**Kick-off: brushless servo motor for rental line modules**

Our customer rents packaging and assembly modules to factories. Its motors move between machines, are hosed down, and are refitted by whoever is on shift. It wants one motor for all modules, 1,000 a year.

**Performance**
- 3 N m lasting, from standstill to 4,000 rpm, in air from -20 to 40 °C, bolted to a 250 x 250 x 6 mm aluminium plate.
- 9.5 N m peak.
- Labels and film must feed evenly: cogging no more than 0.06 N m.
- Belts pull 300 N across the middle of the shaft end; couplings push or pull 100 N along it. Bearings should last 10,000 hours at full speed under both.
- The modules hold their own loads when power is off.

**Must fit**
- IEC 60072 flange FF75: pilot 60 j6, four M5 cap screws on a 75 mm circle, driven from the motor's side into the plate.
- Shaft end 11 k6 by 23 mm, 4 mm keyway, M4 thread in its end. Hubs seat on a shoulder level with the mounting face.
- The customer's 230 V drives (325 V link). They read a resolver (7 V, 10 kHz) or an encoder, and cut torque when a PTC temperature input trips.
- Existing cables with M23 plugs: 8-pin power and 12-pin feedback, pointing straight up.

**Room and mass**
- Up to 210 mm behind the mounting face, 80 mm wide, and 80 mm from the shaft axis to the top of the connectors, without plugs.
- 4 kg at most, so that one person can hold it in place while starting the screws.

**Hard use**
- IP65 with plugs fitted.
- The rental workshop must be able to change the shaft seal and the position sensor without disturbing the bearings.

Processes and suppliers are open.

# The design

### What the numbers ask for

3 N m at 4,000 rpm is 3 × 419 rad/s = 1,260 W. The mounting plate and still air carry off all the loss, so heat sets the lasting torque. Peak torque loads the shaft, the key and the stator's hold in its housing.

The bearings sit 12.5 and 146 mm behind the mounting face. The belt pulls 24 mm ahead of the front one, which therefore carries 300 × (133.5 + 24) / 133.5 = 354 N.

### The mounting screws set the stator's diameter

An M5 cap head is 8.5 mm across. On a 75 mm circle its inner edge lies 37.5 - 4.25 = 33.25 mm from the axis, and a driver needs that path clear to the rear. A wider body cannot hold a larger round stator. I take a 60 mm stator, leave 2.9 mm of housing at the corner hollows, and find the torque in length.

| Choice | Taken | Alternative | Why it loses |
|---|---|---|---|
| Frame | 72 mm, hollow corners | 80 mm, the limit | Screw heads still cap the stator, while mass grows |
| Stack | 90 mm | 45 mm | Twice the current in at least half the resistance: at least 240 W at stall, not 120 |
| Drive | Direct | Third of the torque through 3:1 gears | 12,000 rpm at the motor, plus backlash and wearing teeth |
| Feedback | Resolver | Optical encoder | Its electronics would sit in a housing above 100 °C |

At 3 N m the rotor surface carries 3 / (2π × 0.0165² × 0.09) = 19 kPa of shear, high but reasonable without a fan.

### Winding and heat

Eighteen slots and six poles give nine coils, each spanning three slots. Forty turns of 0.63 mm wire put 12.5 mm² of copper in 26 mm² of room. I estimate 0.75 N m per ampere hot, so 3 N m takes 4 A and 9.5 N m takes 13 A. Back-EMF at about 49 V per 1,000 rpm reaches 196 V at full speed, inside a 230 V supply.

The wire carries 4 / 0.31 = 13 A/mm², so it needs a solid heat path. Filled epoxy, poured under vacuum, joins both winding heads to the housing. Slot liners and wedges are aramid paper: PET film suits about 130 °C, 20 K short of the 150 °C at which the thermistors trip.

The stack is ground to 60.1 mm and shrunk into a 60 mm bore. Tolerances leave 0.078 to 0.110 mm of interference. Aluminium outgrows steel by 0.068 mm at 120 °C, so 0.01 mm can remain. At the 137 °C reckoned below for full speed the difference in growth is 0.080 mm, and the loosest fit lets go: the cooler-running stack must prevent that, or be ground larger. A 3 mm spring pin in a notch therefore backs up the fit: 9.5 N m at 30 mm radius is 317 N, against 3.2 kN in single shear.

### A rotor shaped not to cog

Magnets have flat backs and sit on hexagonal steel cores, which set their angle. Cogging repeats every 20°. Four rows, each turned 5° from the last, cancel its first three orders and cost about 4 % of torque. Pins between the cores set the step.

At 4,000 rpm a 9 g magnet pulls outward with 0.009 × 0.014 × 419² = 22 N, which glue holds; glass tape backs it up. The rotor is 33 mm over the tape in a 34 mm bore, leaving a 0.5 mm gap.

### Bearings that let the rotor go in

The front 6202 is the fixed bearing. Its aluminium seat opens by 0.04 mm over 100 K, so a steel plate clamps the outer ring. A collar and a circlip hold the inner ring. With 100 N of washer preload and 100 N pulling outward, P = 0.56 × 354 + 1.7 × 200 = 540 N. Against a rating of about 7.7 kN, that gives some 12,000 hours at 4,000 rpm.

The rear bearing is a 6201. Its 32 mm ring passes the 34 mm stator bore; a second 6202, at 35 mm, would not. It slides against a wave washer to take up heat growth, and a greased O-ring resists creep of its outer ring.

### Pieces and how they are made

Volume pays for extrusion dies and a lamination die, but not for casting tools.

| Piece | Material | Process | What it asks of the shape |
|---|---|---|---|
| Housing | 6061-T6 | extruded, bored, milled | constant outline |
| Rear housing | 6063-T6 | extruded, turned, milled | same outline, no grooves |
| Front flange | 6061-T6 | milled from block, turned | round seats on one axis |
| Rear cover | 6061-T6 | turned, drilled | round outline |
| Shaft | C45 | turned, milled, seal land hardened, ground | run-outs at shoulders |
| Laminations, 180 | M400-50A | stamped, bonded, rim ground | one profile |
| Slot liners and wedges, 18 each | aramid paper | die-cut, folded | even thickness |
| Rotor cores, 4 | C45 | sawn hexagon bar, bored | standard 24 mm flats |
| Balancing rings, 2 | brass C360 | turned | plain ring to drill |
| Bearing plate | C45 | turned, drilled | round |
| Resolver clamp | 301 spring stainless | laser-cut | flat |
| Gaskets, 2 | silicone | laser-cut | flat |

Magnets, bearings, seals, resolver, receptacles, hot-surface signs and fasteners are bought.

### Water, leads and connectors

Three O-rings seal the body joints; each 1.5 mm cord is squeezed to 1.2 mm. A 15 x 26 x 5 lip seal closes the shaft. Each receptacle seats on metal, over a 1.5 mm gasket in a 1.2 mm pocket.

Phase leads rise just behind the stack through a sleeved slot into the power receptacle. Three PTC beads, one on each phase, use pins A and B. The modules hold their own loads, so there is no brake, and pins C and D stay free. Earth has its own screw under that receptacle. The resolver leads rise through a separate hole. No cable crosses to the rotor.

### Assembly and service

1. Wind the stator, heat the housing to 160 °C, slide the stack in from the rear along its pin, and pot it.
2. Shrink rings and cores on the shaft, glue the magnets, wrap and balance.
3. Fit the bearings and flange to the rotor, guide it in from the front, and add the rear housing.
4. Fit the resolver, turn it to zero and clamp it. Fit the earth lead and receptacles, then the cover and shaft seal. Stick a hot-surface sign on each side.

The seal comes out from the front. The resolver comes out behind the cover, once its receptacle is lifted and its contacts released. Neither job moves a bearing.

The signs are 30 mm triangles of aluminium foil on the rear housing, whose sides have no grooves to let water under them. The fitting instructions ask for two hours of cooling before anyone handles the motor. Motor and plate store about 3,000 J/K, which at 1.9 W/K gives a time constant of 26 minutes. From 137 °C down to 48 °C in 40 °C air then takes 65 minutes; the rest is for still air, which carries off less as the motor cools.

### Check against the brief

- **3 N m at standstill, 40 °C:** to be tested. 120 W over an estimated 1.9 W/K gives a 103 °C housing and about 119 °C in the winding. That burns a hand, hence the hot-surface signs and the two hours of cooling before anyone handles the motor. At the worst rotor angle one phase carries √2 × 4 A and sheds twice its share, so it may reach 103 + 2 × 16 = 135 °C; the test must include that angle.
- **3 N m at 4,000 rpm, 40 °C:** missed. About 185 W would bring the housing to 137 °C. About 2.7 N m would last by the wire, resin and slot paper, with the winding near 140 °C. Thinner, lower-loss laminations and a longer stack, with fewer turns to hold the EMF, must cut the heat; how much of each has to be worked out within the 23 mm and 0.4 kg left.
- **9.5 N m peak:** to be tested at 13 A.
- **4,000 rpm on 230 V:** to be tested; estimated EMF is 196 V. At 3 N m the hot wire adds √3 × 4 × 2.7 = 19 V and its inductance more, which I must work out with the new turns.
- **Cogging:** to be tested.
- **Shaft loads, 10,000 hours:** met for bearing fatigue, at about 12,000; grease life when hot is to be tested. At the shaft's 10.6 mm undercut, 30 MPa of bending and 41 of twist, doubled for the notch, make about 150 MPa; C45 bears about 250 in reversal.
- **Room:** met. 187 mm behind the face, 72 mm wide, 72 mm above the axis.
- **Mass:** 3.6 kg estimated, to be weighed.
- **Flange, shaft end, plugs, resolver and PTC inputs:** met, for hubs up to 25 mm across where they enter the pilot's 26 mm recess to reach the shoulder. Wider hubs stay open: the customer has to say whether it uses any, and the recess must then widen ahead of the seal.
- **IP65 and start at -20 °C:** to be tested.
- **Seal and sensor service:** met.

Weak spots:
- Only 1 mm of steel separates the keyway from the M4 thread; its stress at 9.5 N m has to be worked out before release.
- The rear screw counterbores leave 0.9 mm beside the cover recess, and 0.5 mm at its edge; if that tears in machining, the recess must narrow.
- A potted stator cannot be rewound.

I have yet to put the cooler-running stack into the model below. I won't release the motor until it has one.

design.py (build123d, millimetres) builds the pieces and their assembly, and ends with product, the parts list, where each made piece names the folder of its shop programs. Its other words: bodies: what moves as one, the first standing still; joins: how the copies of a body hold; joints: a tree, each at 0 in the pose drawn; flexible: thin and springy; cables: drawn only; order: each copy with the way it comes from, and how far; show: about six seconds of the product at work; stands: false if it is held, hung or bolted down; mounted: what a wall, door or bench holds; in_place: wound, tied or threaded where it sits; yearly: how many are made in a year; spec: the ratings, loads, sizes and flows of such a product; drives: what moves each axis; tolerances: datums, sizes and fits that matter, by piece. Part 1 of 2:

FILE: design.py
"""Brushless servo motor, 72 mm frame, four stacks, with resolver and two M23 receptacles.

Round pieces are built about their own z, which points toward the shaft's end; their y is up.
Stations (X_...) are measured along the shaft from the mounting face.
"""
import math

from build123d import *


# ---- Outside of the body
FRAME = 72
HALF = FRAME / 2
FLANGE_T, FLANGE_CORNER = 11, 6
HOUSING_L, REAR_L = 127, 49
LOBE_W, HOLLOW_R, EDGE_R = 43, 6, 0.5  # flat of each side, root of the corner hollows (clear of an M5 cap head), edges of the profile
GROOVES, GROOVE_W = (-16.4, -10.3, 10.3, 16.4), 1
GROOVE_DEEP = 0.5
CHAMFER = 0.5
X_HOUSING = -FLANGE_T
X_REAR = X_HOUSING - HOUSING_L
X_END = X_REAR - REAR_L
SIGN_SIDE, SIGN_CORNER, SIGN_T, X_SIGN = 30, 2, 0.2, X_REAR - REAR_L / 2  # hot-surface signs, on the sides of the rear housing, which have no grooves

# ---- Mounting face: IEC 60072 flange FF75, pilot 60 j6, shaft end 11 x 23, keyway to DIN 6885
PILOT_D, PILOT_H = 60, 2.5
MOUNT_CIRCLE, MOUNT_HOLE = 75, 5.8
END_D, END_L = 11, 23
KEY_W, KEY_DEEP, KEY_L, KEY_FROM = 4, 2.5, 18.5, 1.5
KEY_FIT = [-0.03, 0]  # N9
KEY_ANGLE = 170  # where the keyway stands
END_THREAD, END_TAPPED, END_DRILLED = 4, 11, 14

# ---- Screws: thread, tap drill, clearance hole, head diameter and height
M3, M3_CORE, M3_CLEAR, M3_HEAD = 3, 2.5, 3.4, (5.5, 3)
M25, M25_CORE, M25_CLEAR, M25_HEAD = 2.5, 2.05, 2.9, (4.5, 2.5)
M4_CORE = 3.3
M3_SUNK_HEAD, M3_COUNTERSINK = 6.72, 6.9  # ISO 10642
TIE_CIRCLE, TIE_ANGLE, TIE_BORE = 70, 62.5, 6.2  # one body screw in each lobe, from both ends
FRONT_SCREW_L, FRONT_SINK = 16, 3.5
REAR_SCREW_L, REAR_SINK = 30, 26
TIE_TAPPED, TIE_DRILLED = 10, 12
SMALL_SCREW_L = 8
DOWEL_D, DOWEL_L, DOWEL_IN, DOWEL_ANGLE = 3, 8, 5, 297.5  # clocks the rear housing
DOWEL_CORE, DOWEL_DRILLED, DOWEL_CLEAR, DOWEL_ROOM = 2.8, 6.5, 3.2, 4

# ---- Spigots and their O-rings
PLAY = 0.04  # comes off each spigot
FRONT_REGISTER, REAR_REGISTER, REGISTER_DEEP, SPIGOT_L = 58, 61, 6, 5.5
CORD, GLAND_DEEP, GLAND_W, GLAND_FROM = 1.5, 1.2, 2.15, 1.5
FRONT_ORING, REAR_ORING, COVER_ORING, BEARING_ORING = 55, 58, 47, 31.5
REAR_SPIGOT_BORE, REAR_FLOOR = 56.4, 4
LEAD_IN = (0.4, 1)  # across and along, where a seal or the stack goes in

# ---- Shaft seal and sealed bearings: the 6202 in front is clamped by a plate, the 6201 behind slides against a wave washer
SEAL_D, SEAL_W, X_SEAL = 26, 5, -0.5  # behind the shaft's shoulder, on which a hub seats
SEAL_SHOULDER_D, BEARING_RELIEF_D, BEARING_RELIEF = 24, 30, 0.5
FRONT_BEARING, REAR_BEARING = (15, 35, 11), (12, 32, 10)
RACE_WALL, RACE_GAP = 3.2, 0.25
X_FRONT_BEARING, X_REAR_BEARING = -7, -141
X_COLLAR = X_FRONT_BEARING - FRONT_BEARING[2]
X_FLANGE_BACK = X_HOUSING - SPIGOT_L
SHAFT_CLIP_GROOVE, SHAFT_CLIP_SLOT, SHAFT_CLIP_T = 14.3, 1.1, 1  # DIN 471, 15 x 1
PLATE_D, PLATE_POCKET, PLATE_LIP = 55, 35.2, 1.5
CLAMP_GAP = 0.2  # under the bearing plate and the resolver clamp, so that each bears on what it holds
X_PLATE = X_COLLAR - PLATE_LIP
PLATE_T = X_FLANGE_BACK - CLAMP_GAP - X_PLATE
PLATE_CIRCLE, PLATE_SCREWS, PLATE_SCREW_L, PLATE_TAPPED, PLATE_DRILLED = 46, 3, 10, 8, 10
WAVE_OD, WAVE_ID, WAVE_T, WAVE_HIGH = 31.6, 26.4, 0.5, 1.7
X_WAVE = X_REAR_BEARING - REAR_BEARING[2] - WAVE_HIGH
WALL_HOLE = 24
CREEP_GLAND_DEEP = 1.3  # a light squeeze, which the wave washer overcomes

# ---- Stator: 18 slots, 6 poles
STATOR_D, STATOR_BORE, SHRINK_FIT = 60, 34, 0.1  # 0.078 to 0.110 within tolerance, of which a housing at 120 C takes 0.068
SHEET, SHEETS = 0.5, 180
STACK = SHEET * SHEETS
X_STACK = -35
X_STACK_END = X_STACK - STACK
SLOTS, POLES = 18, 6
SLOT_PITCH = 360 / SLOTS
TOOTH_W, SLOT_MOUTH, SLOT_TOP, SLOT_CENTRE = 3, 1.8, 17.9, 23.4
SLOT_R = SLOT_CENTRE * math.sin(math.radians(SLOT_PITCH / 2)) - TOOTH_W / 2
FILM, CUFF = 0.25, 2.5  # liners, wedges and phase separators; how far the first two stand out of the stack
WEDGE_CENTRE, WEDGE_LAP = 19.2, 2.5  # the wedge is a U under the tooth tips, whose legs lie inside the liner's
WEDGE_R = WEDGE_CENTRE * math.sin(math.radians(SLOT_PITCH / 2)) - TOOTH_W / 2 - FILM
COIL_SPAN = SLOTS // POLES * SLOT_PITCH
TURN_BORE, TURN_T, TURN_W, TURN_CORNER = 35, 3.1, 8.6, 5  # end turns: their bore, and a bundle's thickness, width where it rises, and bend
NECK_TO, TURN_FROM, TURN_TO = 5, 5.5, 14  # distances from the stack
PHASES = {phase: (slot, TURN_BORE / 2 + ring * (TURN_T + FILM))  # first slot, inner radius of the end turns; U, V, W turn the shaft clockwise
          for phase, slot, ring in (("U", 0, 2), ("W", 2, 1), ("V", 4, 0))}
TAPE_T, BAND_W = 0.25, 9.5  # tape and separators stand out of the end turns on both sides
TAPED_D = 2 * (PHASES["U"][1] + TURN_T + TAPE_T)
POTTING_BORE, POTTING_SKIN, POTTING_NECK, CROSSING = 34.2, 0.5, 56, 1  # behind, it enters the spigot, and wires cross over the separators
LEAD_WAY_R, LEAD_WAY_ARC = 29, (50, 150)
THERMISTOR_D, THERMISTOR_L = 2.5, 6
SPLICE_W, SPLICE_L, SPLICE_T, SPLICE_SLOT = 3, 8, 2, 10.5
NOTCH_W, NOTCH_FLOOR = 3.2, 28.4  # runs through the stack, and along the stator pin as the stack goes in
X_PIN, PIN_TIP, PIN_D, PIN_L, PIN_WALL, PIN_CHAMFER, PIN_SLOT = -112.5, 28.6, 3, 6, 0.6, 0.6, 0.36  # ISO 8752

# ---- Rotor: each magnet lies on a flat of a hexagon, and a pin sets each row's skew to the last
CORE_AF, CORE_BORE, PRESS_FIT = 24, 17, 0.04
MAGNET_R, MAGNET_ARC, MAGNET_ROWS, GLUE = 16.25, 59, 4, 0.05
MAGNET_L = STACK / MAGNET_ROWS
ROW_SKEW = SLOT_PITCH / MAGNET_ROWS
CORE_PIN_D, CORE_PIN_L, CORE_PIN_R, CORE_PIN_HOLE, CORE_PIN_DEEP = 2, 6, 11, 2.1, 3.5
ROTOR_D = 33
BALANCE_D, BALANCE_T = 32, 4
COLLAR_D, REAR_SHOULDER_D, EASED, CENTRE_DEEP = 20, 16, 0.2, 2.6
UNDERCUT_R, UNDERCUT_DEEP = 0.5, 0.2  # run-out for the grinding wheel at each shoulder

# ---- Resolver, size 15 frameless, and its room
RESOLVER_D, RESOLVER_L, RESOLVER_BORE, RESOLVER_ROTOR_D, RESOLVER_GAP = 36.83, 16, 9.52, 21.4, 0.3
RESOLVER_RIM, RESOLVER_GROOVE_W, RESOLVER_GROOVE_D = 2.36, 1.98, 34.29
X_RESOLVER = -155
RESOLVER_SEAT_D, RESOLVER_SEAT_DEEP, RESOLVER_WELL_D, JOURNAL_D = RESOLVER_D, 2, 37.4, 9.515  # seat H6 and journal h5 centre the size 15 resolver's rim and bore
NUT_THREAD, NUT_PITCH, NUT_AF, NUT_H, WASHER = 8, 1, 13, 6.8, (8.4, 16, 1.6)
X_JOURNAL_END = X_RESOLVER - RESOLVER_L + 0.5
RELIEF_D, RELIEF_W, X_TAIL = 6.6, 2, -180.5
CLAMP_D, CLAMP_BORE, CLAMP_T, CLAMP_CIRCLE, CLAMP_ANGLE, CLAMP_SCREWS = 49.5, 31, 1.5, 43, 30, 3
CLAMP_TAPPED, CLAMP_DRILLED = 7, 8.5
CAVITY_D, RECESS_D, RECESS_DEEP = 50, 62, 5
COVER_D, COVER_T, COVER_HOLLOW, COVER_CIRCLE = 61.7, 2.5, 43, 56
COVER_TAPPED, COVER_DRILLED = 6.5, 8
X_COVER = X_END + RECESS_DEEP

# ---- Receptacles: M23 x 1, square base with holes on 20 mm
X_POWER, X_FEEDBACK = -120, -165.5
BASE_W, BASE_T, BASE_CORNER, BASE_PITCH = 26, 3, 3, 20
THREAD_D, THREAD_PITCH, THREAD_DEEP, SHELL_BORE, NOSE_D = 23, 1, 0.1, 20, 22  # the thread's grooves are drawn shallow
POWER_H, POWER_RING, POWER_THREAD = 36, 20.4, (22, 30)
POWER_BODY_D, POWER_BODY_H, POWER_FLATS, SCALLOP_R, FLUTE_R, FLUTES = 26.5, 18, 25, 2.7, 1, (-20, 0, 20)
FEEDBACK_H, FEEDBACK_RING, FEEDBACK_THREAD = 25.5, 10.4, (14, 23)
FEEDBACK_BODY_H = 8
RING_BORE, RING_CORD = 20.5, 1.8
INSERT_H, POWER_INSERT, FEEDBACK_INSERT, CONTACT_TAIL, CONTACT_OUT = 8, 18, 7, 2, 9.5
POWER_PIN, SIGNAL_PIN = 2, 1
POWER_PINS = {"1": (-2.5, 5), "2": (0.5, 0), "3": (-5.5, 0), "4": (-2.5, -5)}
AUX_PINS = {"A": (3.5, 5), "B": (5.8, 2), "C": (5.8, -2), "D": (3.5, -5)}
FEEDBACK_RINGS = ((9, 6, -100), (3, 2.2, 0))  # pins, radius, first angle
SEAT_D, SEAT_DEEP = 24, 1.2  # the gasket's pocket, deeper than the grooves; the base seats on metal round it
GASKET_D, GASKET_T = 23.8, 1.5
SEAT_Y = HALF - SEAT_DEEP
BASE_TAPPED, BASE_DRILLED = 5.7, 6.4
LEAD_SLOT, X_LEAD_SLOT, FEEDBACK_HOLE, FEEDBACK_DEEP = (10, 4.2), -127.4, 16, 20
SLEEVE_T, SLEEVE_FROM, SLEEVE_L = 0.4, 29, 7  # it stands out of the wall at both ends
LEAD_BEHIND, LEAD_R, LEAD_PITCH = 3, 27.4, 0.9  # where phase and resolver leads run
X_EARTH, EARTH_SCREW_L, TAG_ANGLE, LOCK_WASHER = -117.5, 5, 225, (3.2, 6, 0.8)
TAG_D, TAG_HOLE, TAG_T, TAG_W, TAG_REACH, TAG_H = 5.5, 3.2, 0.3, 3, 4.5, 7.5

UP = (Align.CENTER, Align.CENTER, Align.MIN)
DOWN = (Align.CENTER, Align.CENTER, Align.MAX)


def polar(r, angle):
    return r * math.cos(math.radians(angle)), r * math.sin(math.radians(angle))


def circle_of(d, count, first):
    return [polar(d / 2, first + k * 360 / count) for k in range(count)]


TIE_HOLES = circle_of(TIE_CIRCLE, 4, TIE_ANGLE)
MOUNT_HOLES = circle_of(MOUNT_CIRCLE, 4, 45)
COVER_HOLES = circle_of(COVER_CIRCLE, 4, 45)
JACK_HOLES = circle_of(COVER_CIRCLE, 2, 0)
PLATE_HOLES = circle_of(PLATE_CIRCLE, PLATE_SCREWS, 90)
CLAMP_HOLES = circle_of(CLAMP_CIRCLE, CLAMP_SCREWS, CLAMP_ANGLE)
CORE_PIN_FRONT, CORE_PIN_REAR = (polar(CORE_PIN_R, side * ROW_SKEW / 2) for side in (-1, 1))
DOWEL_AT = polar(TIE_CIRCLE / 2, DOWEL_ANGLE)
BASE_HOLES = [(u * BASE_PITCH / 2, v * BASE_PITCH / 2) for u, v in ((1, 1), (-1, 1), (-1, -1), (1, -1))]
FEEDBACK_PINS = [p for count, r, first in FEEDBACK_RINGS for p in circle_of(2 * r, count, first)]


def half_section(points):
    """The face between the axis and an outline of (diameter, z), to revolve about z."""
    with BuildSketch(Plane.XZ) as section:
        with BuildLine():
            Polyline(*[(d / 2, z) for d, z in points], close=True)
        make_face()
    return section.sketch


def rounded_outline(corners):
    """A face from corners (x, y) or (x, y, radius)."""
    with BuildSketch() as flat:
        with BuildLine():
            Polyline(*[c[:2] for c in corners], close=True)
        make_face()
        for radius in sorted({c[2] for c in corners if len(c) > 2}):
            spots = [c[:2] for c in corners if c[2:] == (radius,)]
            fillet([v for v in flat.vertices() if any(math.dist((v.X, v.Y), s) < 1e-4 for s in spots)], radius)
    return flat.sketch


def body_corners(grooved):
    """The extruded outline: four lobes with a hollow between each two."""
    lobe = LOBE_W / 2
    side = [(HALF, -lobe, EDGE_R)]
    for g in GROOVES if grooved else ():
        side += [(HALF, g - GROOVE_W / 2), (HALF - GROOVE_DEEP, g - GROOVE_W / 4), (HALF - GROOVE_DEEP, g + GROOVE_W / 4), (HALF, g + GROOVE_W / 2)]
    side += [(HALF, lobe, EDGE_R), (lobe, lobe, HOLLOW_R)]
    return [(x * c - y * s, x * s + y * c, *r) for c, s in ((1, 0), (0, 1), (-1, 0), (0, -1)) for x, y, *r in side]


def spigot(register, root, way):
    """Outline of a spigot with its O-ring gland, from its root to its tip."""
    d, floor = register - PLAY, register - 2 * GLAND_DEEP
    steps = [(d, 0), (d, GLAND_FROM), (floor, GLAND_FROM), (floor, GLAND_FROM + GLAND_W), (d, GLAND_FROM + GLAND_W), (d, SPIGOT_L - CHAMFER), (d - 2 * CHAMFER, SPIGOT_L)]
    return [(dia, root + way * z) for dia, z in steps]


def mouth(d, z, way):
    """Outline of a bore's lead-in, from the face inward."""
    return [(d + 2 * LEAD_IN[0], z), (d, z + way * LEAD_IN[1])]


def seat_plane(z):
    """Where a receptacle stands on top of a housing; its x runs along the shaft."""
    return Plane(origin=(0, HALF, z), x_dir=(0, 0, 1), z_dir=(0, 1, 0))


def drilled(core, depth):
    """Half section of a blind hole below z = 0, with the point of a 140 degree drill."""
    return half_section([(0, 0), (core, 0), (core, -depth), (0, -depth - core / 2 * math.tan(math.radians(20)))])


def blind_hole(size, core, sized, depth):
    """Drilled at the core's diameter, and tapped or reamed to size near its mouth."""
    with BuildPart() as hole:
        revolve(drilled(core, depth), axis=Axis.Z)
        Cylinder(size / 2, sized, align=DOWN)
    return hole.part


# ---------------------------------------------------------------- body

FLANGE_BORE = [
    *mouth(SEAL_D, PILOT_H, -1), (SEAL_D, X_SEAL - SEAL_W), (SEAL_SHOULDER_D, X_SEAL - SEAL_W),
    (SEAL_SHOULDER_D, X_FRONT_BEARING + BEARING_RELIEF), (BEARING_RELIEF_D, X_FRONT_BEARING + BEARING_RELIEF), (BEARING_RELIEF_D, X_FRONT_BEARING),
    (FRONT_BEARING[1], X_FRONT_BEARING), (FRONT_BEARING[1], X_FLANGE_BACK + CHAMFER), (FRONT_BEARING[1] + CHAMFER, X_FLANGE_BACK)]
FLANGE_BACK = spigot(FRONT_REGISTER, X_HOUSING, -1)
FLANGE_PILOT = [(PILOT_D, 0), (PILOT_D, PILOT_H - CHAMFER), (PILOT_D - 2 * CHAMFER, PILOT_H)]


def make_front_flange():
    """z = 0 is the mounting face."""
    plate_hole = blind_hole(M3, M3_CORE, PLATE_TAPPED, PLATE_DRILLED)
    with BuildPart() as flange:
        with BuildSketch():
            RectangleRounded(FRAME, FRAME, FLANGE_CORNER)
        extrude(amount=-FLANGE_T)
        revolve(half_section([(0, 0), *FLANGE_PILOT, (0, PILOT_H)]), axis=Axis.Z)
        revolve(half_section([(0, X_HOUSING), *FLANGE_BACK, (0, X_FLANGE_BACK)]), axis=Axis.Z)
        revolve(half_section([(0, PILOT_H), *FLANGE_BORE, (0, X_FLANGE_BACK)]), axis=Axis.Z, mode=Mode.SUBTRACT)
        with Locations(*MOUNT_HOLES):
            Hole(MOUNT_HOLE / 2, FLANGE_T)
        with Locations(*TIE_HOLES):
            CounterBoreHole(M3_CLEAR / 2, TIE_BORE / 2, FRONT_SINK, FLANGE_T)
        with Locations(*[Location((x, y, X_FLANGE_BACK), (180, 0, 0)) for x, y in PLATE_HOLES]):
            add(plate_hole, mode=Mode.SUBTRACT)
    return flange.part


PLATE_BORE = [(PLATE_POCKET + CHAMFER, PLATE_T), (PLATE_POCKET, PLATE_T - CHAMFER / 2), (PLATE_POCKET, PLATE_LIP), (BEARING_RELIEF_D, PLATE_LIP), (BEARING_RELIEF_D, 0)]


def make_bearing_plate():
    """Its lip presses the front bearing's outer ring on the flange's shoulder; z = 0 is its rear face"""
    with BuildPart() as plate:
        revolve(half_section([(PLATE_D, 0), (PLATE_D, PLATE_T), *PLATE_BORE]), axis=Axis.Z)
        with Locations(*[Location((x, y, 0), (180, 0, 0)) for x, y in PLATE_HOLES]):
            CounterSinkHole(M3_CLEAR / 2, M3_COUNTERSINK / 2, PLATE_T, 90)
    return plate.part


HOUSING_BORE = [
    *mouth(FRONT_REGISTER, 0, -1), (FRONT_REGISTER, X_STACK - X_HOUSING), (STATOR_D, X_STACK - X_HOUSING),
    (STATOR_D, REGISTER_DEEP + LEAD_IN[1] - HOUSING_L), (REAR_REGISTER, REGISTER_DEEP - HOUSING_L), *mouth(REAR_REGISTER, -HOUSING_L, 1)[::-1]]


def make_housing():
    """z = 0 is the face against the flange."""
    tie_hole = blind_hole(M3, M3_CORE, TIE_TAPPED, TIE_DRILLED)
    dowel_hole = blind_hole(DOWEL_D, DOWEL_CORE, DOWEL_IN, DOWEL_DRILLED)
    base_hole = blind_hole(M25, M25_CORE, BASE_TAPPED, BASE_DRILLED)
    seat = seat_plane(X_POWER - X_HOUSING)
    with BuildPart() as housing:
        extrude(rounded_outline(body_corners(True)), amount=HOUSING_L, dir=(0, 0, -1))
        revolve(half_section([(0, 0), *HOUSING_BORE, (0, -HOUSING_L)]), axis=Axis.Z, mode=Mode.SUBTRACT)
        with Locations(*TIE_HOLES, *[Location((x, y, -HOUSING_L), (180, 0, 0)) for x, y in TIE_HOLES]):
            add(tie_hole, mode=Mode.SUBTRACT)
        with Locations(Location((*DOWEL_AT, -HOUSING_L), (180, 0, 0))):
            add(dowel_hole, mode=Mode.SUBTRACT)
        with BuildSketch(seat):
            Circle(SEAT_D / 2)
        extrude(amount=-SEAT_DEEP, mode=Mode.SUBTRACT)
        with BuildSketch(seat):
            with Locations((X_LEAD_SLOT - X_POWER, 0)):
                SlotOverall(*LEAD_SLOT, rotation=90)
            with Locations((X_EARTH - X_POWER, 0)):
                Circle(M3 / 2)
            with Locations((X_PIN - X_POWER, 0)):
                Circle(PIN_D / 2)
        extrude(amount=-HALF / 2, mode=Mode.SUBTRACT)
        with Locations(*[seat.location * Pos(u, v) for u, v in BASE_HOLES]):
            add(base_hole, mode=Mode.SUBTRACT)
    return housing.part


Z_WAVE, Z_RESOLVER, Z_COVER = X_WAVE - X_REAR, X_RESOLVER - X_REAR, X_COVER - X_REAR
Z_WELL, Z_LEDGE = Z_RESOLVER - RESOLVER_SEAT_DEEP, Z_RESOLVER - RESOLVER_L + CLAMP_GAP
REAR_FRONT_BORE = [
    *mouth(REAR_SPIGOT_BORE, SPIGOT_L, -1), (REAR_SPIGOT_BORE, -REAR_FLOOR), *mouth(REAR_BEARING[1], -REAR_FLOOR, -1), (REAR_BEARING[1], Z_WAVE), (WALL_HOLE, Z_WAVE)]
Z_CREEP = X_REAR_BEARING - X_REAR - REAR_BEARING[2] / 2  # an O-ring here keeps the sliding outer ring from creeping round in its seat
CREEP_GLAND_D = REAR_BEARING[1] + 2 * CREEP_GLAND_DEEP
REAR_BACK_BORE = [
    *mouth(RECESS_D, -REAR_L, 1), (RECESS_D, Z_COVER), *mouth(CAVITY_D, Z_COVER, 1), (CAVITY_D, Z_LEDGE), *mouth(RESOLVER_WELL_D, Z_LEDGE, 1),
    (RESOLVER_WELL_D, Z_WELL), (RESOLVER_SEAT_D, Z_WELL + 0.3), (RESOLVER_SEAT_D, Z_RESOLVER), (WALL_HOLE, Z_RESOLVER)]


def make_rear_housing():
    """Carries the rear bearing and the resolver; z = 0 is the face against the housing."""
    cover_hole = blind_hole(M25, M25_CORE, COVER_TAPPED, COVER_DRILLED)
    clamp_hole = blind_hole(M25, M25_CORE, CLAMP_TAPPED, CLAMP_DRILLED)
    base_hole = blind_hole(M25, M25_CORE, BASE_TAPPED, BASE_DRILLED)
    seat = seat_plane(X_FEEDBACK - X_REAR)
    with BuildPart() as rear:
        extrude(rounded_outline(body_corners(False)), amount=REAR_L, dir=(0, 0, -1))
        revolve(half_section([(0, 0), *spigot(REAR_REGISTER, 0, 1), (0, SPIGOT_L)]), axis=Axis.Z)
        revolve(half_section([(0, SPIGOT_L), *REAR_FRONT_BORE, *REAR_BACK_BORE[::-1], (0, -REAR_L)]), axis=Axis.Z, mode=Mode.SUBTRACT)
        with Locations((0, 0, Z_CREEP)):
            Cylinder(CREEP_GLAND_D / 2, GLAND_W, mode=Mode.SUBTRACT)
        with Locations(*[Location((x, y, -REAR_L), (180, 0, 0)) for x, y in TIE_HOLES]):
            CounterBoreHole(M3_CLEAR / 2, TIE_BORE / 2, REAR_SINK, REAR_L)
        with Locations(DOWEL_AT):
            Cylinder(DOWEL_CLEAR / 2, DOWEL_ROOM, align=DOWN, mode=Mode.SUBTRACT)
        with Locations(*[Location((x, y, Z_LEDGE), (180, 0, 0)) for x, y in CLAMP_HOLES]):
            add(clamp_hole, mode=Mode.SUBTRACT)
        with Locations(*[Location((x, y, Z_COVER), (180, 0, 0)) for x, y in COVER_HOLES]):
            add(cover_hole, mode=Mode.SUBTRACT)
        with BuildSketch(seat):
            Circle(SEAT_D / 2)
        extrude(amount=-SEAT_DEEP, mode=Mode.SUBTRACT)
        with BuildSketch(seat):
            Circle(FEEDBACK_HOLE / 2)  # opens through the ledge, so that the resolver goes in with its leads
        extrude(amount=-FEEDBACK_DEEP, mode=Mode.SUBTRACT)
        with Locations(*[seat.location * Pos(u, v) for u, v in BASE_HOLES]):
            add(base_hole, mode=Mode.SUBTRACT)
    return rear.part


def make_rear_cover():
    """z = 0 is the face that seats in the rear housing"""
    with BuildPart() as cover:
        revolve(half_section([
            (0, -COVER_T), (COVER_D - 2 * CHAMFER, -COVER_T), (COVER_D, CHAMFER - COVER_T), (COVER_D, 0), *spigot(CAVITY_D, 0, 1),
            (COVER_HOLLOW, SPIGOT_L), (COVER_HOLLOW, 0), (0, 0)]), axis=Axis.Z)
        with Locations(*COVER_HOLES):
            Hole(M25_CLEAR / 2, COVER_T)
        with Locations(*JACK_HOLES):  # tapped, outside the O-ring: two of its own screws jack the cover out
            Hole(M25 / 2, COVER_T)
    return cover.part


def make_gasket():
    """Drawn unsqueezed; the base presses it down to the pocket's depth."""
    with BuildPart() as gasket:
        with BuildSketch():
            Circle(GASKET_D / 2)
            Circle(SHELL_BORE / 2, mode=Mode.SUBTRACT)
        extrude(amount=GASKET_T)
    return gasket.part


def make_hot_sign():
    """A warning triangle, drawn without its print; z = 0 is its glued face."""
    with BuildPart() as sign:
        extrude(rounded_outline([(*p, SIGN_CORNER) for p in circle_of(2 * SIGN_SIDE / math.sqrt(3), 3, 90)]), amount=SIGN_T, dir=(0, 0, 1))
    return sign.part


def make_lead_sleeve():
    """Lines the slot in the housing, and keeps the leads off its edges"""
    with BuildPart() as lining:
        with BuildSketch():
            SlotOverall(*(size - 2 * GLUE for size in LEAD_SLOT), rotation=90)
            SlotOverall(*(size - 2 * SLEEVE_T for size in LEAD_SLOT), rotation=90, mode=Mode.SUBTRACT)
        extrude(amount=SLEEVE_L)
    return lining.part


# ---------------------------------------------------------------- stator

def slot_half(x, inset=0):
    """Half the slot's width at x from the axis, between teeth with parallel sides."""
    a = math.radians(SLOT_PITCH / 2)
    return x * math.tan(a) - (TOOTH_W / 2 + inset) / math.cos(a)


def slot_room(inset):
    """A round-bottomed slot about +x from the tooth tips outward, less a lining of that thickness."""
    x, y = polar(SLOT_R - inset, 90 + SLOT_PITCH / 2)
    lip = slot_half(SLOT_TOP, inset)
    with BuildSketch() as room:
        with BuildLine():
            Polyline((SLOT_CENTRE + x, y), (SLOT_TOP, lip), (SLOT_TOP, -lip), (SLOT_CENTRE + x, -y))
            ThreePointArc((SLOT_CENTRE + x, -y), (SLOT_CENTRE + SLOT_R - inset, 0), (SLOT_CENTRE + x, y))
        make_face()
    return room.sketch


def make_stator_lamination():
    room = slot_room(0)
    with BuildSketch() as slot:
        add(room)
        with Locations((STATOR_BORE / 2, 0)):
            Rectangle(4 * (SLOT_TOP - STATOR_BORE / 2), SLOT_MOUTH)
    with BuildPart() as lamination:
        with BuildSketch():
            Circle((STATOR_D + SHRINK_FIT) / 2)
            Circle(STATOR_BORE / 2, mode=Mode.SUBTRACT)
            with PolarLocations(0, SLOTS):
                add(slot.sketch, mode=Mode.SUBTRACT)
            with Locations((0, NOTCH_FLOOR)):  # behind a tooth, where the back iron is deepest
                Rectangle(NOTCH_W, NOTCH_W, align=(Align.CENTER, Align.MIN), mode=Mode.SUBTRACT)
        extrude(amount=SHEET)
    return lamination.part


def make_slot_liner():
    """Folded paper about the slot at +x; z = 0 is the middle of the stack."""
    outside, inside = slot_room(0), slot_room(FILM)
    with BuildPart() as liner:
        with BuildSketch():
            add(outside)
            add(inside, mode=Mode.SUBTRACT)
        extrude(amount=STACK / 2 + CUFF, both=True)
    return liner.part


def wedge_leg(inset):
    """Root and end of the wedge's leg at +y, so far inside its outer face."""
    x, y = polar(WEDGE_R - inset, 90 + SLOT_PITCH / 2)
    along, across = polar(WEDGE_LAP, SLOT_PITCH / 2)
    return (WEDGE_CENTRE + x, y), (WEDGE_CENTRE + x + along, y + across)


def make_slot_wedge():
    """Closes the slot at +x, and laps the liner; z = 0 is the middle of the stack."""
    with BuildPart() as wedge:
        with BuildSketch():
            with BuildLine():
                for inset in (0, FILM):
                    RadiusArc((WEDGE_CENTRE - WEDGE_R + inset, 0), wedge_leg(inset)[0], WEDGE_R - inset)
                Polyline(*wedge_leg(0), *wedge_leg(FILM)[::-1])
                mirror(about=Plane.XZ)
            make_face()
        extrude(amount=STACK / 2 + CUFF, both=True)
    return wedge.part


def coil_side():
    """The room inside liner and wedge: 26 mm2, for 12.5 of copper."""
    (x0, y0), (x1, y1) = wedge_leg(FILM)
    x2, y2 = polar(SLOT_R - FILM, 90 + SLOT_PITCH / 2)
    with BuildSketch() as side:
        with BuildLine():
            ThreePointArc((x0, y0), (WEDGE_CENTRE - WEDGE_R + FILM, 0), (x0, -y0))
            Polyline((x0, -y0), (x1, -y1), (SLOT_CENTRE + x2, -y2))
            ThreePointArc((SLOT_CENTRE + x2, -y2), (SLOT_CENTRE + SLOT_R - FILM, 0), (SLOT_CENTRE + x2, y2))
            Polyline((SLOT_CENTRE + x2, y2), (x1, y1), (x0, y0))
        make_face()
    return side.sketch


def bundle_half(phase):
    """Half the angle that a bundle takes where it rises in the ring of its phase."""
    return math.degrees(TURN_W / 2 / (PHASES[phase][1] + TURN_T / 2))


def coil_foot(phase):
    """The same bundle, spread flat along the ring of its phase."""
    inner, tip = PHASES[phase][1], bundle_half(phase) - 0.1
    flat, middle, outer = tip * (1 - TURN_T / TURN_W), inner + TURN_T / 2, inner + TURN_T
    with BuildSketch() as foot:
        with BuildLine():
            ThreePointArc(polar(inner, flat), (inner, 0), polar(inner, -flat))
            RadiusArc(polar(inner, -flat), polar(middle, -tip), -TURN_T / 2)
            RadiusArc(polar(middle, -tip), polar(outer, -flat), -TURN_T / 2)
            ThreePointArc(polar(outer, -flat), (outer, 0), polar(outer, flat))
            RadiusArc(polar(outer, flat), polar(middle, tip), -TURN_T / 2)
            RadiusArc(polar(middle, tip), polar(inner, flat), -TURN_T / 2)
        make_face()
    return foot.sketch


def make_coil(phase):
    """40 turns as one bundle of even section: two sides three slots apart, and end turns in the ring of that phase"""
    straight, side, foot = STACK / 2 + CUFF, coil_side(), Pos(0, 0, STACK / 2 + NECK_TO) * coil_foot(phase)
    arc = COIL_SPAN + 2 * bundle_half(phase)
    with BuildPart() as leg:
        extrude(side, amount=straight, dir=(0, 0, 1))
        loft([Pos(0, 0, straight) * side, foot], ruled=True)
        extrude(foot, amount=TURN_FROM - NECK_TO, dir=(0, 0, 1))
    with BuildPart() as turn:
        with BuildSketch(Plane.XZ.rotated((0, 0, -arc / 2))):
            with Locations((PHASES[phase][1], STACK / 2 + TURN_FROM)):
                Rectangle(TURN_T, TURN_TO - TURN_FROM, align=Align.MIN)
        revolve(axis=Axis.Z, revolution_arc=arc)
        fillet(turn.edges().group_by(Axis.Z)[-1].filter_by(GeomType.LINE), TURN_CORNER)
    with BuildPart() as coil:
        add(turn.part)
        with PolarLocations(0, 2, -COIL_SPAN / 2, 2 * COIL_SPAN):
            add(leg.part)
        mirror(about=Plane.XY)
    return coil.part


def sleeve(bore, outside, length):
    with BuildPart() as ring:
        with BuildSketch():
            Circle(outside / 2)
            Circle(bore / 2, mode=Mode.SUBTRACT)
        extrude(amount=length)
    return ring.part


def make_phase_separator(phase):
    """Lies on the inside of that phase's end turns."""
    d = 2 * PHASES[phase][1]
    return sleeve(d - 2 * FILM, d, BAND_W)


def make_end_turn_tape():
    return sleeve(TAPED_D - 2 * TAPE_T, TAPED_D, BAND_W)


def potting_section(outside, room):
    """Resin over the end turns, with z from the stack's face; it also fills the room between the coils, which is left open"""
    end = room + POTTING_SKIN
    return half_section([*outside, (outside[-1][0], end), (POTTING_BORE, end), (POTTING_BORE, 0), (TURN_BORE, 0), (TURN_BORE, room), (TAPED_D, room), (TAPED_D, 0)])


def make_front_potting():
    section = potting_section([(FRONT_REGISTER, 0)], NECK_TO + BAND_W)
    with BuildPart() as potting:
        revolve(section, axis=Axis.Z)
    return potting.part


def make_rear_potting():
    """Stepped down inside the rear housing's spigot, and open where the leads lie in it."""
    step = X_STACK_END - X_REAR - REGISTER_DEEP - LEAD_IN[1]
    section = potting_section([(STATOR_D, 0), (STATOR_D, step), (POTTING_NECK, step)], NECK_TO + BAND_W + CROSSING)
    with BuildPart() as potting:
        revolve(section, axis=Axis.Z)
        with BuildSketch(Plane.XZ.rotated((0, 0, -LEAD_WAY_ARC[1]))):
            with Locations((SLOT_CENTRE, 0)):
                Rectangle(LEAD_WAY_R - SLOT_CENTRE, NECK_TO, align=Align.MIN)
        revolve(axis=Axis.Z, revolution_arc=LEAD_WAY_ARC[1] - LEAD_WAY_ARC[0], mode=Mode.SUBTRACT)
        with BuildSketch(Plane.XZ.offset(SLOT_CENTRE)):
            with Locations((0, X_STACK_END - X_LEAD_SLOT)):
                SlotOverall(*LEAD_SLOT)
        extrude(amount=HALF - SLOT_CENTRE, mode=Mode.SUBTRACT)
    return potting.part


def make_thermistor():
    with BuildPart() as bead:
        Cylinder(THERMISTOR_D / 2, THERMISTOR_L)
        fillet(bead.edges().filter_by(GeomType.CIRCLE), THERMISTOR_D / 6)
    return bead.part


def make_star_splice():
    """Crimped flat, in its sleeve."""
    with BuildPart() as splice:
        Box(SPLICE_T, SPLICE_L, SPLICE_W)
        fillet(splice.edges().filter_by(Axis.Y), SPLICE_T / 8)
    return splice.part


# ---------------------------------------------------------------- rotor

X_CLIP = X_FRONT_BEARING + SHAFT_CLIP_SLOT
X_CORE_SEAT, X_CORE_SEAT_END = X_STACK + BALANCE_T, X_STACK_END - BALANCE_T - 1
X_REAR_SEAT_END = X_REAR_BEARING - REAR_BEARING[2]
CORE_SEAT_D = CORE_BORE + PRESS_FIT
SHAFT_FRONT = [
    (END_D - 2 * CHAMFER, END_L), (END_D, END_L - CHAMFER), (END_D, 0), *[(FRONT_BEARING[0] - 2 * LEAD_IN[0], 0), (FRONT_BEARING[0], -LEAD_IN[1])],
    (FRONT_BEARING[0], X_CLIP), (SHAFT_CLIP_GROOVE, X_CLIP), (SHAFT_CLIP_GROOVE, X_FRONT_BEARING), (FRONT_BEARING[0], X_FRONT_BEARING),
    (FRONT_BEARING[0], X_COLLAR), (COLLAR_D, X_COLLAR)]
SHAFT_REAR = [
    (COLLAR_D, X_CORE_SEAT), (CORE_SEAT_D, X_CORE_SEAT), (CORE_SEAT_D, X_CORE_SEAT_END), (REAR_SHOULDER_D, X_CORE_SEAT_END - 2),
    (REAR_SHOULDER_D, X_REAR_BEARING), (REAR_BEARING[0], X_REAR_BEARING), (REAR_BEARING[0], X_REAR_SEAT_END), (REAR_BEARING[0] - EASED, X_REAR_SEAT_END - CHAMFER),
    (REAR_BEARING[0] - EASED, X_RESOLVER), (JOURNAL_D, X_RESOLVER), (JOURNAL_D, X_JOURNAL_END + CHAMFER), (JOURNAL_D - 2 * CHAMFER, X_JOURNAL_END),
    (RELIEF_D, X_JOURNAL_END), (RELIEF_D, X_JOURNAL_END - RELIEF_W), (NUT_THREAD, X_JOURNAL_END - RELIEF_W),
    (NUT_THREAD, X_TAIL + 0.7), (RELIEF_D, X_TAIL)]
UNDERCUTS = [(d - 2 * UNDERCUT_DEEP, x + way * UNDERCUT_R) for d, x, way in (
    (END_D, 0, 1), (FRONT_BEARING[0], X_COLLAR, 1), (CORE_SEAT_D, X_CORE_SEAT, -1), (REAR_BEARING[0], X_REAR_BEARING, -1), (JOURNAL_D, X_RESOLVER, -1))]


def make_shaft():
    """z = 0 is the shoulder in the mounting face; the keyway is at +x."""
    end_hole = blind_hole(END_THREAD, M4_CORE, END_TAPPED, END_DRILLED)
    outline = half_section([(0, END_L), *SHAFT_FRONT, *SHAFT_REAR, (2 * CENTRE_DEEP * math.tan(math.radians(30)), X_TAIL), (0, X_TAIL + CENTRE_DEEP)])
    with BuildPart() as shaft:
        with BuildSketch(Plane.XZ):
            add(Plane.XZ.to_local_coords(outline))
            with Locations(*[(d / 2, z) for d, z in UNDERCUTS]):
                SlotOverall(4 * UNDERCUT_R, 2 * UNDERCUT_R, align=(Align.MIN, Align.CENTER), mode=Mode.SUBTRACT)
        revolve(axis=Axis.Z)
        with Locations((0, 0, END_L)):
            add(end_hole, mode=Mode.SUBTRACT)
        with BuildSketch(Plane.YZ.offset(END_D / 2 - KEY_DEEP)):
            with Locations((0, KEY_FROM + KEY_L / 2)):
                SlotOverall(KEY_L, KEY_W, rotation=90)
        extrude(amount=KEY_DEEP, mode=Mode.SUBTRACT)
    return shaft.part


def make_rotor_core():
    """The iron under one row of magnets. Its two pin holes lie one step of skew apart, whichever way round it goes on."""
    pin_hole = blind_hole(CORE_PIN_HOLE, CORE_PIN_HOLE, CORE_PIN_DEEP, CORE_PIN_DEEP)
    with BuildPart() as core:
        with BuildSketch():
            RegularPolygon(CORE_AF / 2, POLES, major_radius=False)
            Circle(CORE_BORE / 2, mode=Mode.SUBTRACT)
        extrude(amount=MAGNET_L)
        chamfer(core.edges().filter_by(GeomType.CIRCLE), CHAMFER)
        with Locations((*CORE_PIN_FRONT, MAGNET_L), Location((*CORE_PIN_REAR, 0), (180, 0, 0))):
            add(pin_hole, mode=Mode.SUBTRACT)
    return core.part


def make_balancing_ring():
    with BuildPart() as ring:
        add(sleeve(CORE_BORE, BALANCE_D, BALANCE_T))
        chamfer(ring.edges().filter_by(GeomType.CIRCLE), CHAMFER)
    return ring.part


def make_magnet():
    """Flat below, round above and magnetised along x; its sides are radial, so that six close up to a ring."""
    base = CORE_AF / 2 + GLUE
    corner, (x, y) = base * math.tan(math.radians(MAGNET_ARC / 2)), polar(MAGNET_R, MAGNET_ARC / 2)
    with BuildPart() as magnet:
        with BuildSketch(Plane.XY.offset(GLUE)):
            with BuildLine():
                Polyline((x, y), (base, corner), (base, -corner), (x, -y))
                ThreePointArc((x, -y), (MAGNET_R, 0), (x, y))
            make_face()
        extrude(amount=MAGNET_L - 2 * GLUE)
    return magnet.part


def make_rotor_wrap():
    return sleeve(2 * MAGNET_R, ROTOR_D, STACK)


# ---------------------------------------------------------------- resolver

def make_resolver_stator():
    rim, groove = RESOLVER_RIM, RESOLVER_RIM + RESOLVER_GROOVE_W
    front = [(RESOLVER_ROTOR_D + 2 * RESOLVER_GAP, 0), (RESOLVER_D, 0), (RESOLVER_D, -rim), (RESOLVER_GROOVE_D, -rim), (RESOLVER_GROOVE_D, -groove), (RESOLVER_D, -groove)]
    with BuildPart() as stator:
        revolve(half_section(front + [(d, -RESOLVER_L - z) for d, z in front[::-1]]), axis=Axis.Z)
    return stator.part


def make_resolver_rotor():
    return sleeve(RESOLVER_BORE, RESOLVER_ROTOR_D, RESOLVER_L)


def make_resolver_clamp():
    """Presses the resolver's stator on its seat; with its screws eased, that turns to zero."""
    with BuildPart() as clamp:
        with BuildSketch():
            Circle(CLAMP_D / 2)
            Circle(CLAMP_BORE / 2, mode=Mode.SUBTRACT)
            with Locations(*CLAMP_HOLES):
                Circle(M25_CLEAR / 2, mode=Mode.SUBTRACT)
        extrude(amount=CLAMP_T)
    return clamp.part


# ---------------------------------------------------------------- receptacles, bought

def barrel(body_d, body_h, ring, thread, height):
    """Outline of a receptacle above its base: body, seat of the black ring, M23 thread and nose."""
    crests = [p for k in range(thread[1] - thread[0]) for z in [thread[0] + k * THREAD_PITCH] for p in (
        (THREAD_D - 2 * THREAD_DEEP, z), (THREAD_D, z + THREAD_PITCH / 2))]
    neck = RING_BORE + 0.5
    return [(SHELL_BORE, BASE_T), (body_d, BASE_T), (body_d, body_h - CHAMFER), (NOSE_D, body_h), (NOSE_D, ring - 1), (neck, ring - 1), (neck, ring + 1),
            (THREAD_D, ring + 1), *crests, (NOSE_D, thread[1]), (NOSE_D, height - CHAMFER), (NOSE_D - 0.6, height), (SHELL_BORE, height)]


def receptacle_base():
    with BuildPart() as base:
        with BuildSketch():
            RectangleRounded(BASE_W, BASE_W, BASE_CORNER)
            Circle(SHELL_BORE / 2, mode=Mode.SUBTRACT)
            with Locations(*BASE_HOLES):
                Circle(M25_CLEAR / 2, mode=Mode.SUBTRACT)
        extrude(amount=BASE_T)
    return base.part


def make_power_receptacle():
    base = receptacle_base()
    with BuildPart() as shell:
        revolve(half_section(barrel(POWER_BODY_D, POWER_BODY_H, POWER_RING, POWER_THREAD, POWER_H)), axis=Axis.Z)
        with BuildSketch(Plane.XY.offset(BASE_T)):
            with Locations((0, POWER_FLATS / 2 + 1), (0, -POWER_FLATS / 2 - 1)):
                Rectangle(BASE_W, 2)
            with Locations(*BASE_HOLES):
                Circle(SCALLOP_R)
            with Locations(*[polar(POWER_BODY_D / 2 + FLUTE_R / 3, side + a) for side in (0, 180) for a in FLUTES]):
                Circle(FLUTE_R)
        extrude(amount=POWER_BODY_H - BASE_T, mode=Mode.SUBTRACT)
        add(base)
    return shell.part


def make_feedback_receptacle():
    base = receptacle_base()
    with BuildPart() as shell:
        revolve(half_section(barrel(THREAD_D, FEEDBACK_BODY_H, FEEDBACK_RING, FEEDBACK_THREAD, FEEDBACK_H)), axis=Axis.Z)
        add(base)
    return shell.part


def insert(*sets):
    with BuildPart() as part:
        with BuildSketch():
            Circle(SHELL_BORE / 2)
            for pins, d in sets:
                with Locations(*pins):
                    Circle((d + 1) / 2, mode=Mode.SUBTRACT)
        extrude(amount=INSERT_H)
        with Locations((-SHELL_BORE / 2 + 1, 0, INSERT_H)):  # the key that clocks the plug
            Box(1.8, 2, CONTACT_OUT - 1, align=UP)
    return part.part


def make_power_insert():
    return insert((POWER_PINS.values(), POWER_PIN), (AUX_PINS.values(), SIGNAL_PIN))


def make_feedback_insert():
    return insert((FEEDBACK_PINS, SIGNAL_PIN))


def contact(d):
    with BuildPart() as pin:
        with Locations((0, 0, -CONTACT_TAIL)):
            Cylinder((d + 1) / 2, INSERT_H + CONTACT_TAIL, align=UP)
        Cylinder(d / 2, INSERT_H + CONTACT_OUT, align=UP)
        chamfer(pin.edges().sort_by(Axis.Z)[-1], d / 4)
    return pin.part


def make_power_contact():
    return contact(POWER_PIN)


def make_signal_contact():
    return contact(SIGNAL_PIN)


def make_earth_tag():
    with BuildPart() as tag:
        with BuildSketch():
            Circle(TAG_D / 2)
            Rectangle(TAG_REACH, TAG_W, align=(Align.MIN, Align.CENTER))
            Circle(TAG_HOLE / 2, mode=Mode.SUBTRACT)
        extrude(amount=TAG_T)
        with Locations((TAG_REACH - TAG_T / 2, 0)):
            Box(TAG_T, TAG_W, TAG_H, align=UP)
    return tag.part


# ---------------------------------------------------------------- standard parts

def make_cap_screw(d, head, length):
    key = {M3: 2.5, M25: 2}[d]
    with BuildPart() as screw:
        Cylinder(head[0] / 2, head[1], align=UP)
        chamfer(screw.edges().sort_by(Axis.Z)[-1], d / 12)
        Cylinder(d / 2, length, align=DOWN)
        chamfer(screw.edges().sort_by(Axis.Z)[0], 0.12 * d)
        with BuildSketch(Plane.XY.offset(head[1])):
            RegularPolygon(key / 2, 6, major_radius=False)
        extrude(amount=-0.55 * head[1], mode=Mode.SUBTRACT)
    return screw.part


def make_plate_screw():
    """Countersunk; z = 0 is the top of its head."""
    key, socket = 2, 1.3
    with BuildPart() as screw:
        Cylinder(M3 / 2, PLATE_SCREW_L, align=DOWN)
        chamfer(screw.edges().sort_by(Axis.Z)[0], M3 / 10)
        Cone(M3 / 2, M3_SUNK_HEAD / 2, (M3_SUNK_HEAD - M3) / 2, align=DOWN)
        with BuildSketch():
            RegularPolygon(key / 2, 6, major_radius=False)
        extrude(amount=-socket, mode=Mode.SUBTRACT)
    return screw.part


def make_inner_ring(bearing):
    return sleeve(bearing[0], bearing[0] + 2 * RACE_WALL, bearing[2])


def make_outer_ring(bearing):
    with BuildPart() as ring:
        add(sleeve(bearing[0] + 2 * (RACE_WALL + RACE_GAP), bearing[1], bearing[2]))
        chamfer(ring.edges().filter_by(GeomType.CIRCLE).group_by(SortBy.RADIUS)[-1], 0.3)
    return ring.part


def make_o_ring(bore, cord=CORD):
    with BuildPart() as ring:
        Torus((bore + cord) / 2, cord / 2)
    return ring.part


def make_shaft_seal():
    """Its closed back lies on z = 0, beside the second lip; the sprung lip is at its open side."""
    r, room, w = FRONT_BEARING[0] / 2, (SEAL_D - FRONT_BEARING[0]) / 2, SEAL_W
    case = [(0.93, 0), (1, 0.1), (1, 0.9), (0.93, 1), (0.76, 1), (0.72, 0.95), (0.72, 0.28)]
    lip = [(0.3, 0.28), (0.25, 0.42), (0.3, 0.56), (0.42, 0.6), (0.42, 0.88), (0.3, 0.95), (0.23, 0.95), (0, 0.72), (0.205, 0.28), (0.21, 0.18), (0, 0.1), (0, 0.04), (0.22, 0)]
    with BuildPart() as seal:
        revolve(half_section([(2 * (r + a * room), b * w) for a, b in case] + [(2 * (r + a * w), b * w) for a, b in lip]), axis=Axis.Z)
    return seal.part


def make_shaft_circlip():
    inner, lug, back, hole, wide, gap = SHAFT_CLIP_GROOVE / 2, 3.6, 2.2, 1.7, 3.4, 3.3
    across = (gap + wide) / 2
    with BuildPart() as ring:
        with BuildSketch() as flat:
            with Locations((0, 0.2 * back)):
                Circle(inner + 0.8 * back)
            with Locations((-across, -0.6 * inner), (across, -0.6 * inner)):
                Rectangle(wide, inner + lug, align=(Align.CENTER, Align.MAX))
            Circle(inner + lug, mode=Mode.INTERSECT)
            Circle(inner, mode=Mode.SUBTRACT)
            Rectangle(gap, inner + 2 * lug, align=(Align.CENTER, Align.MAX), mode=Mode.SUBTRACT)
            fillet(flat.vertices(), 0.15 * back)
            with Locations(*[(side * across, -math.sqrt((inner + lug - hole) ** 2 - across**2)) for side in (-1, 1)]):
                Circle(hole / 2, mode=Mode.SUBTRACT)
        extrude(amount=SHAFT_CLIP_T)
    return ring.part


def make_wave_washer():
    wave = (WAVE_HIGH - WAVE_T) / 2
    rims = [Edge.make_spline([(*polar(d / 2, a), wave + polar(wave, 3 * a)[0]) for a in range(0, 360, 10)], periodic=True) for d in (WAVE_ID, WAVE_OD)]
    with BuildPart() as washer:
        extrude(Face.make_surface_from_curves(*rims), amount=WAVE_T, dir=(0, 0, 1))
    return washer.part


def make_resolver_washer():
    return sleeve(*WASHER)


def make_resolver_nut():
    with BuildPart() as nut:
        with BuildSketch():
            RegularPolygon(NUT_AF / 2, 6, major_radius=False)
        extrude(amount=NUT_H)
        revolve(half_section([(NUT_THREAD, 0), (NUT_AF, 0), (NUT_AF + 2.5, 1), (NUT_AF + 2.5, NUT_H - 1), (NUT_AF, NUT_H), (NUT_THREAD, NUT_H)]), axis=Axis.Z, mode=Mode.INTERSECT)
    return nut.part


def make_stator_pin():
    """Its slot faces -y, in the line of the load."""
    with BuildPart() as pin:
        with Locations((0, 0, -PIN_L / 2)):
            Cylinder(PIN_D / 2, PIN_L)
            chamfer(pin.edges().filter_by(GeomType.CIRCLE), PIN_CHAMFER, 0.5 * PIN_WALL)
            Cylinder(PIN_D / 2 - PIN_WALL, PIN_L, mode=Mode.SUBTRACT)
        with Locations((0, -PIN_D / 2, -PIN_L / 2)):
            Box(PIN_SLOT, PIN_D, PIN_L, mode=Mode.SUBTRACT)
    return pin.part


def make_lock_washer():
    """Pressed flat, without its teeth"""
    return sleeve(*LOCK_WASHER)


def make_dowel(d, length):
    with BuildPart() as dowel:
        Cylinder(d / 2, length, align=UP)
        chamfer(dowel.edges().filter_by(GeomType.CIRCLE), d / 10)
    return dowel.part


# ---------------------------------------------------------------- places

def at(x, turn=0, spot=(0, 0), back=False):
    """On the motor's axis at station x, or at a spot beside it; back: z points to the rear."""
    return Plane(origin=(x, 0, HALF), x_dir=(0, 1, 0), z_dir=(1, 0, 0)).location * Pos(*spot) * Rot(0, 0, turn) * Rot(180 * back, 0, 0)


def on_top(x, high, spot=(0, 0)):
    """On a receptacle's axis, or at a spot beside it, so high above its base."""
    return Pos(x + spot[0], spot[1], FRAME + high)


def slot_angle(slot):
    return slot * SLOT_PITCH


def magnet_angle(row, pole):
    return row * ROW_SKEW + (pole + 0.5) * 360 / POLES


def magnet_places(first):
    """Every other flat of each row, from that one on."""
    return [at(X_STACK - (row + 1) * MAGNET_L, magnet_angle(row, pole)) for row in range(MAGNET_ROWS) for pole in range(first, POLES, 2)]


def band_places():
    return [at(X_STACK + NECK_TO), at(X_STACK_END - NECK_TO, back=True)]


def ring_r(phase):
    return PHASES[phase][1] + TURN_T / 2

def bead_slot(phase):
    """A thermistor stands against the rear end turn of each phase's first coil."""
    return PHASES[phase][0] + (COIL_SPAN + bundle_half(phase) + math.degrees(math.asin(THERMISTOR_D / 2 / ring_r(phase)))) / SLOT_PITCH


def coil_places(phase):
    return [at(X_MID, slot_angle(PHASES[phase][0]) + COIL_SPAN / 2 + k * 2 * COIL_SPAN) for k in range(POLES // 2)]


X_MID = X_STACK - STACK / 2
X_GLAND = GLAND_FROM + GLAND_W / 2
X_CLAMP = X_RESOLVER - RESOLVER_L - CLAMP_T
X_WASHER = X_RESOLVER - RESOLVER_L - WASHER[2]
X_THERMISTOR = X_STACK_END - TURN_FROM - THERMISTOR_L / 2
SPLICE_R = PHASES["U"][1] + SPLICE_T / 2
X_SPLICE = X_STACK_END - NECK_TO - BAND_W - CROSSING + SPLICE_W / 2
RECEPTACLES = (X_POWER, X_FEEDBACK)
TAG_TAIL, TAG_Z = polar(TAG_REACH - TAG_T / 2, TAG_ANGLE), HALF + SEAT_Y + LOCK_WASHER[2]

if __name__ == "__main__":
    lamination, core, liner, wedge = make_stator_lamination(), make_rotor_core(), make_slot_liner(), make_slot_wedge()
    coil_u, coil_v, coil_w = (make_coil(phase) for phase in "UVW")
    outer_separator, inner_separator, tape, thermistor = make_phase_separator("U"), make_phase_separator("W"), make_end_turn_tape(), make_thermistor()
    north, south, core_pin = make_magnet(), make_magnet(), make_dowel(CORE_PIN_D, CORE_PIN_L)
    balancing_ring, gasket, hot_sign = make_balancing_ring(), make_gasket(), make_hot_sign()
    power_contact, signal_contact, black_ring = make_power_contact(), make_signal_contact(), make_o_ring(RING_BORE, RING_CORD)
    front_screw, rear_screw = make_cap_screw(M3, M3_HEAD, FRONT_SCREW_L), make_cap_screw(M3, M3_HEAD, REAR_SCREW_L)
    small_screw, plate_screw = make_cap_screw(M25, M25_HEAD, SMALL_SCREW_L), make_plate_screw()
    assembly = Compound(children=[
        at(X_HOUSING) * make_housing(),  # Housing-1
        at(0) * make_front_flange(),  # Front flange-1
        at(X_REAR) * make_rear_housing(),  # Rear housing-1
        at(X_COVER) * make_rear_cover(),  # Rear cover-1
        *[Plane(origin=(X_SIGN, side * HALF, HALF), x_dir=(-side, 0, 0), z_dir=(0, side, 0)).location * hot_sign for side in (1, -1)],  # Hot-surface sign
        *[at(-FRONT_SINK, spot=p) * front_screw for p in TIE_HOLES],  # Flange screw
        *[at(X_END + REAR_SINK, spot=p, back=True) * rear_screw for p in TIE_HOLES],  # Rear housing screw
        *[at(X_COVER - COVER_T, spot=p, back=True) * small_screw for p in COVER_HOLES],  # Cover screw
        at(X_REAR + DOWEL_IN - DOWEL_L, spot=DOWEL_AT) * make_dowel(DOWEL_D, DOWEL_L),  # Dowel-1
        at(X_HOUSING - X_GLAND) * make_o_ring(FRONT_ORING),  # Flange O-ring-1
        at(X_REAR + X_GLAND) * make_o_ring(REAR_ORING),  # Rear O-ring-1
        at(X_COVER + X_GLAND) * make_o_ring(COVER_ORING),  # Cover O-ring-1
        at(X_SEAL - SEAL_W) * make_shaft_seal(),  # Shaft seal-1
        *[at(X_STACK - (k + 1) * SHEET) * lamination for k in range(SHEETS)],  # Stator lamination
        Pos(X_PIN, 0, HALF + PIN_TIP + PIN_L) * make_stator_pin(),  # Stator pin-1
        *[at(X_MID, slot_angle(k)) * liner for k in range(SLOTS)],  # Slot liner
        *[at(X_MID, slot_angle(k)) * wedge for k in range(SLOTS)],  # Slot wedge
        *[place * coil_u for place in coil_places("U")],  # Stator coil U
        *[place * coil_v for place in coil_places("V")],  # Stator coil V
        *[place * coil_w for place in coil_places("W")],  # Stator coil W
        *[place * outer_separator for place in band_places()],  # Outer phase separator
        *[place * inner_separator for place in band_places()],  # Inner phase separator
        *[place * tape for place in band_places()],  # End-turn tape
        at(X_STACK) * make_front_potting(),  # Front potting-1
        at(X_STACK_END, back=True) * make_rear_potting(),  # Rear potting-1
        *[at(X_THERMISTOR, slot_angle(bead_slot(phase))) * Pos(ring_r(phase), 0) * thermistor for phase in PHASES],  # Thermistor
        at(X_SPLICE, slot_angle(SPLICE_SLOT)) * Pos(SPLICE_R, 0) * make_star_splice(),  # Star splice-1
        at(0, KEY_ANGLE) * make_shaft(),  # Shaft-1
        *[at(X_STACK - (row + 1) * MAGNET_L, row * ROW_SKEW) * core for row in range(MAGNET_ROWS)],  # Rotor core
        *[at(X_STACK - row * MAGNET_L - CORE_PIN_L / 2, row * ROW_SKEW) * Pos(*CORE_PIN_FRONT) * core_pin for row in range(1, MAGNET_ROWS)],  # Core pin
        *[at(x) * balancing_ring for x in (X_STACK, X_STACK_END - BALANCE_T)],  # Balancing ring
        *[place * north for place in magnet_places(0)],  # Rotor magnet north
        *[place * south for place in magnet_places(1)],  # Rotor magnet south
        at(X_STACK_END) * make_rotor_wrap(),  # Rotor wrap-1
        at(X_COLLAR) * make_inner_ring(FRONT_BEARING),  # Front bearing inner ring-1
        at(X_COLLAR) * make_outer_ring(FRONT_BEARING),  # Front bearing outer ring-1
        at(X_PLATE) * make_bearing_plate(),  # Bearing plate-1
        *[at(X_PLATE + (M3_COUNTERSINK - M3_SUNK_HEAD) / 2, spot=p, back=True) * plate_screw for p in PLATE_HOLES],  # Bearing plate screw
        at(X_FRONT_BEARING) * make_shaft_circlip(),  # Shaft circlip-1
        at(X_REAR_SEAT_END) * make_inner_ring(REAR_BEARING),  # Rear bearing inner ring-1
        at(X_REAR_SEAT_END) * make_outer_ring(REAR_BEARING),  # Rear bearing outer ring-1
        at(X_REAR + Z_CREEP) * make_o_ring(BEARING_ORING),  # Bearing O-ring-1
        at(X_WAVE) * make_wave_washer(),  # Wave washer-1
        at(X_RESOLVER) * make_resolver_stator(),  # Resolver stator-1
        at(X_RESOLVER - RESOLVER_L) * make_resolver_rotor(),  # Resolver rotor-1
        at(X_WASHER) * make_resolver_washer(),  # Resolver washer-1
        at(X_WASHER - NUT_H) * make_resolver_nut(),  # Resolver nut-1
        at(X_CLAMP) * make_resolver_clamp(),  # Resolver clamp-1
        *[at(X_CLAMP, spot=p, back=True) * small_screw for p in CLAMP_HOLES],  # Clamp screw
        Pos(X_LEAD_SLOT, 0, HALF + SLEEVE_FROM) * make_lead_sleeve(),  # Lead sleeve-1
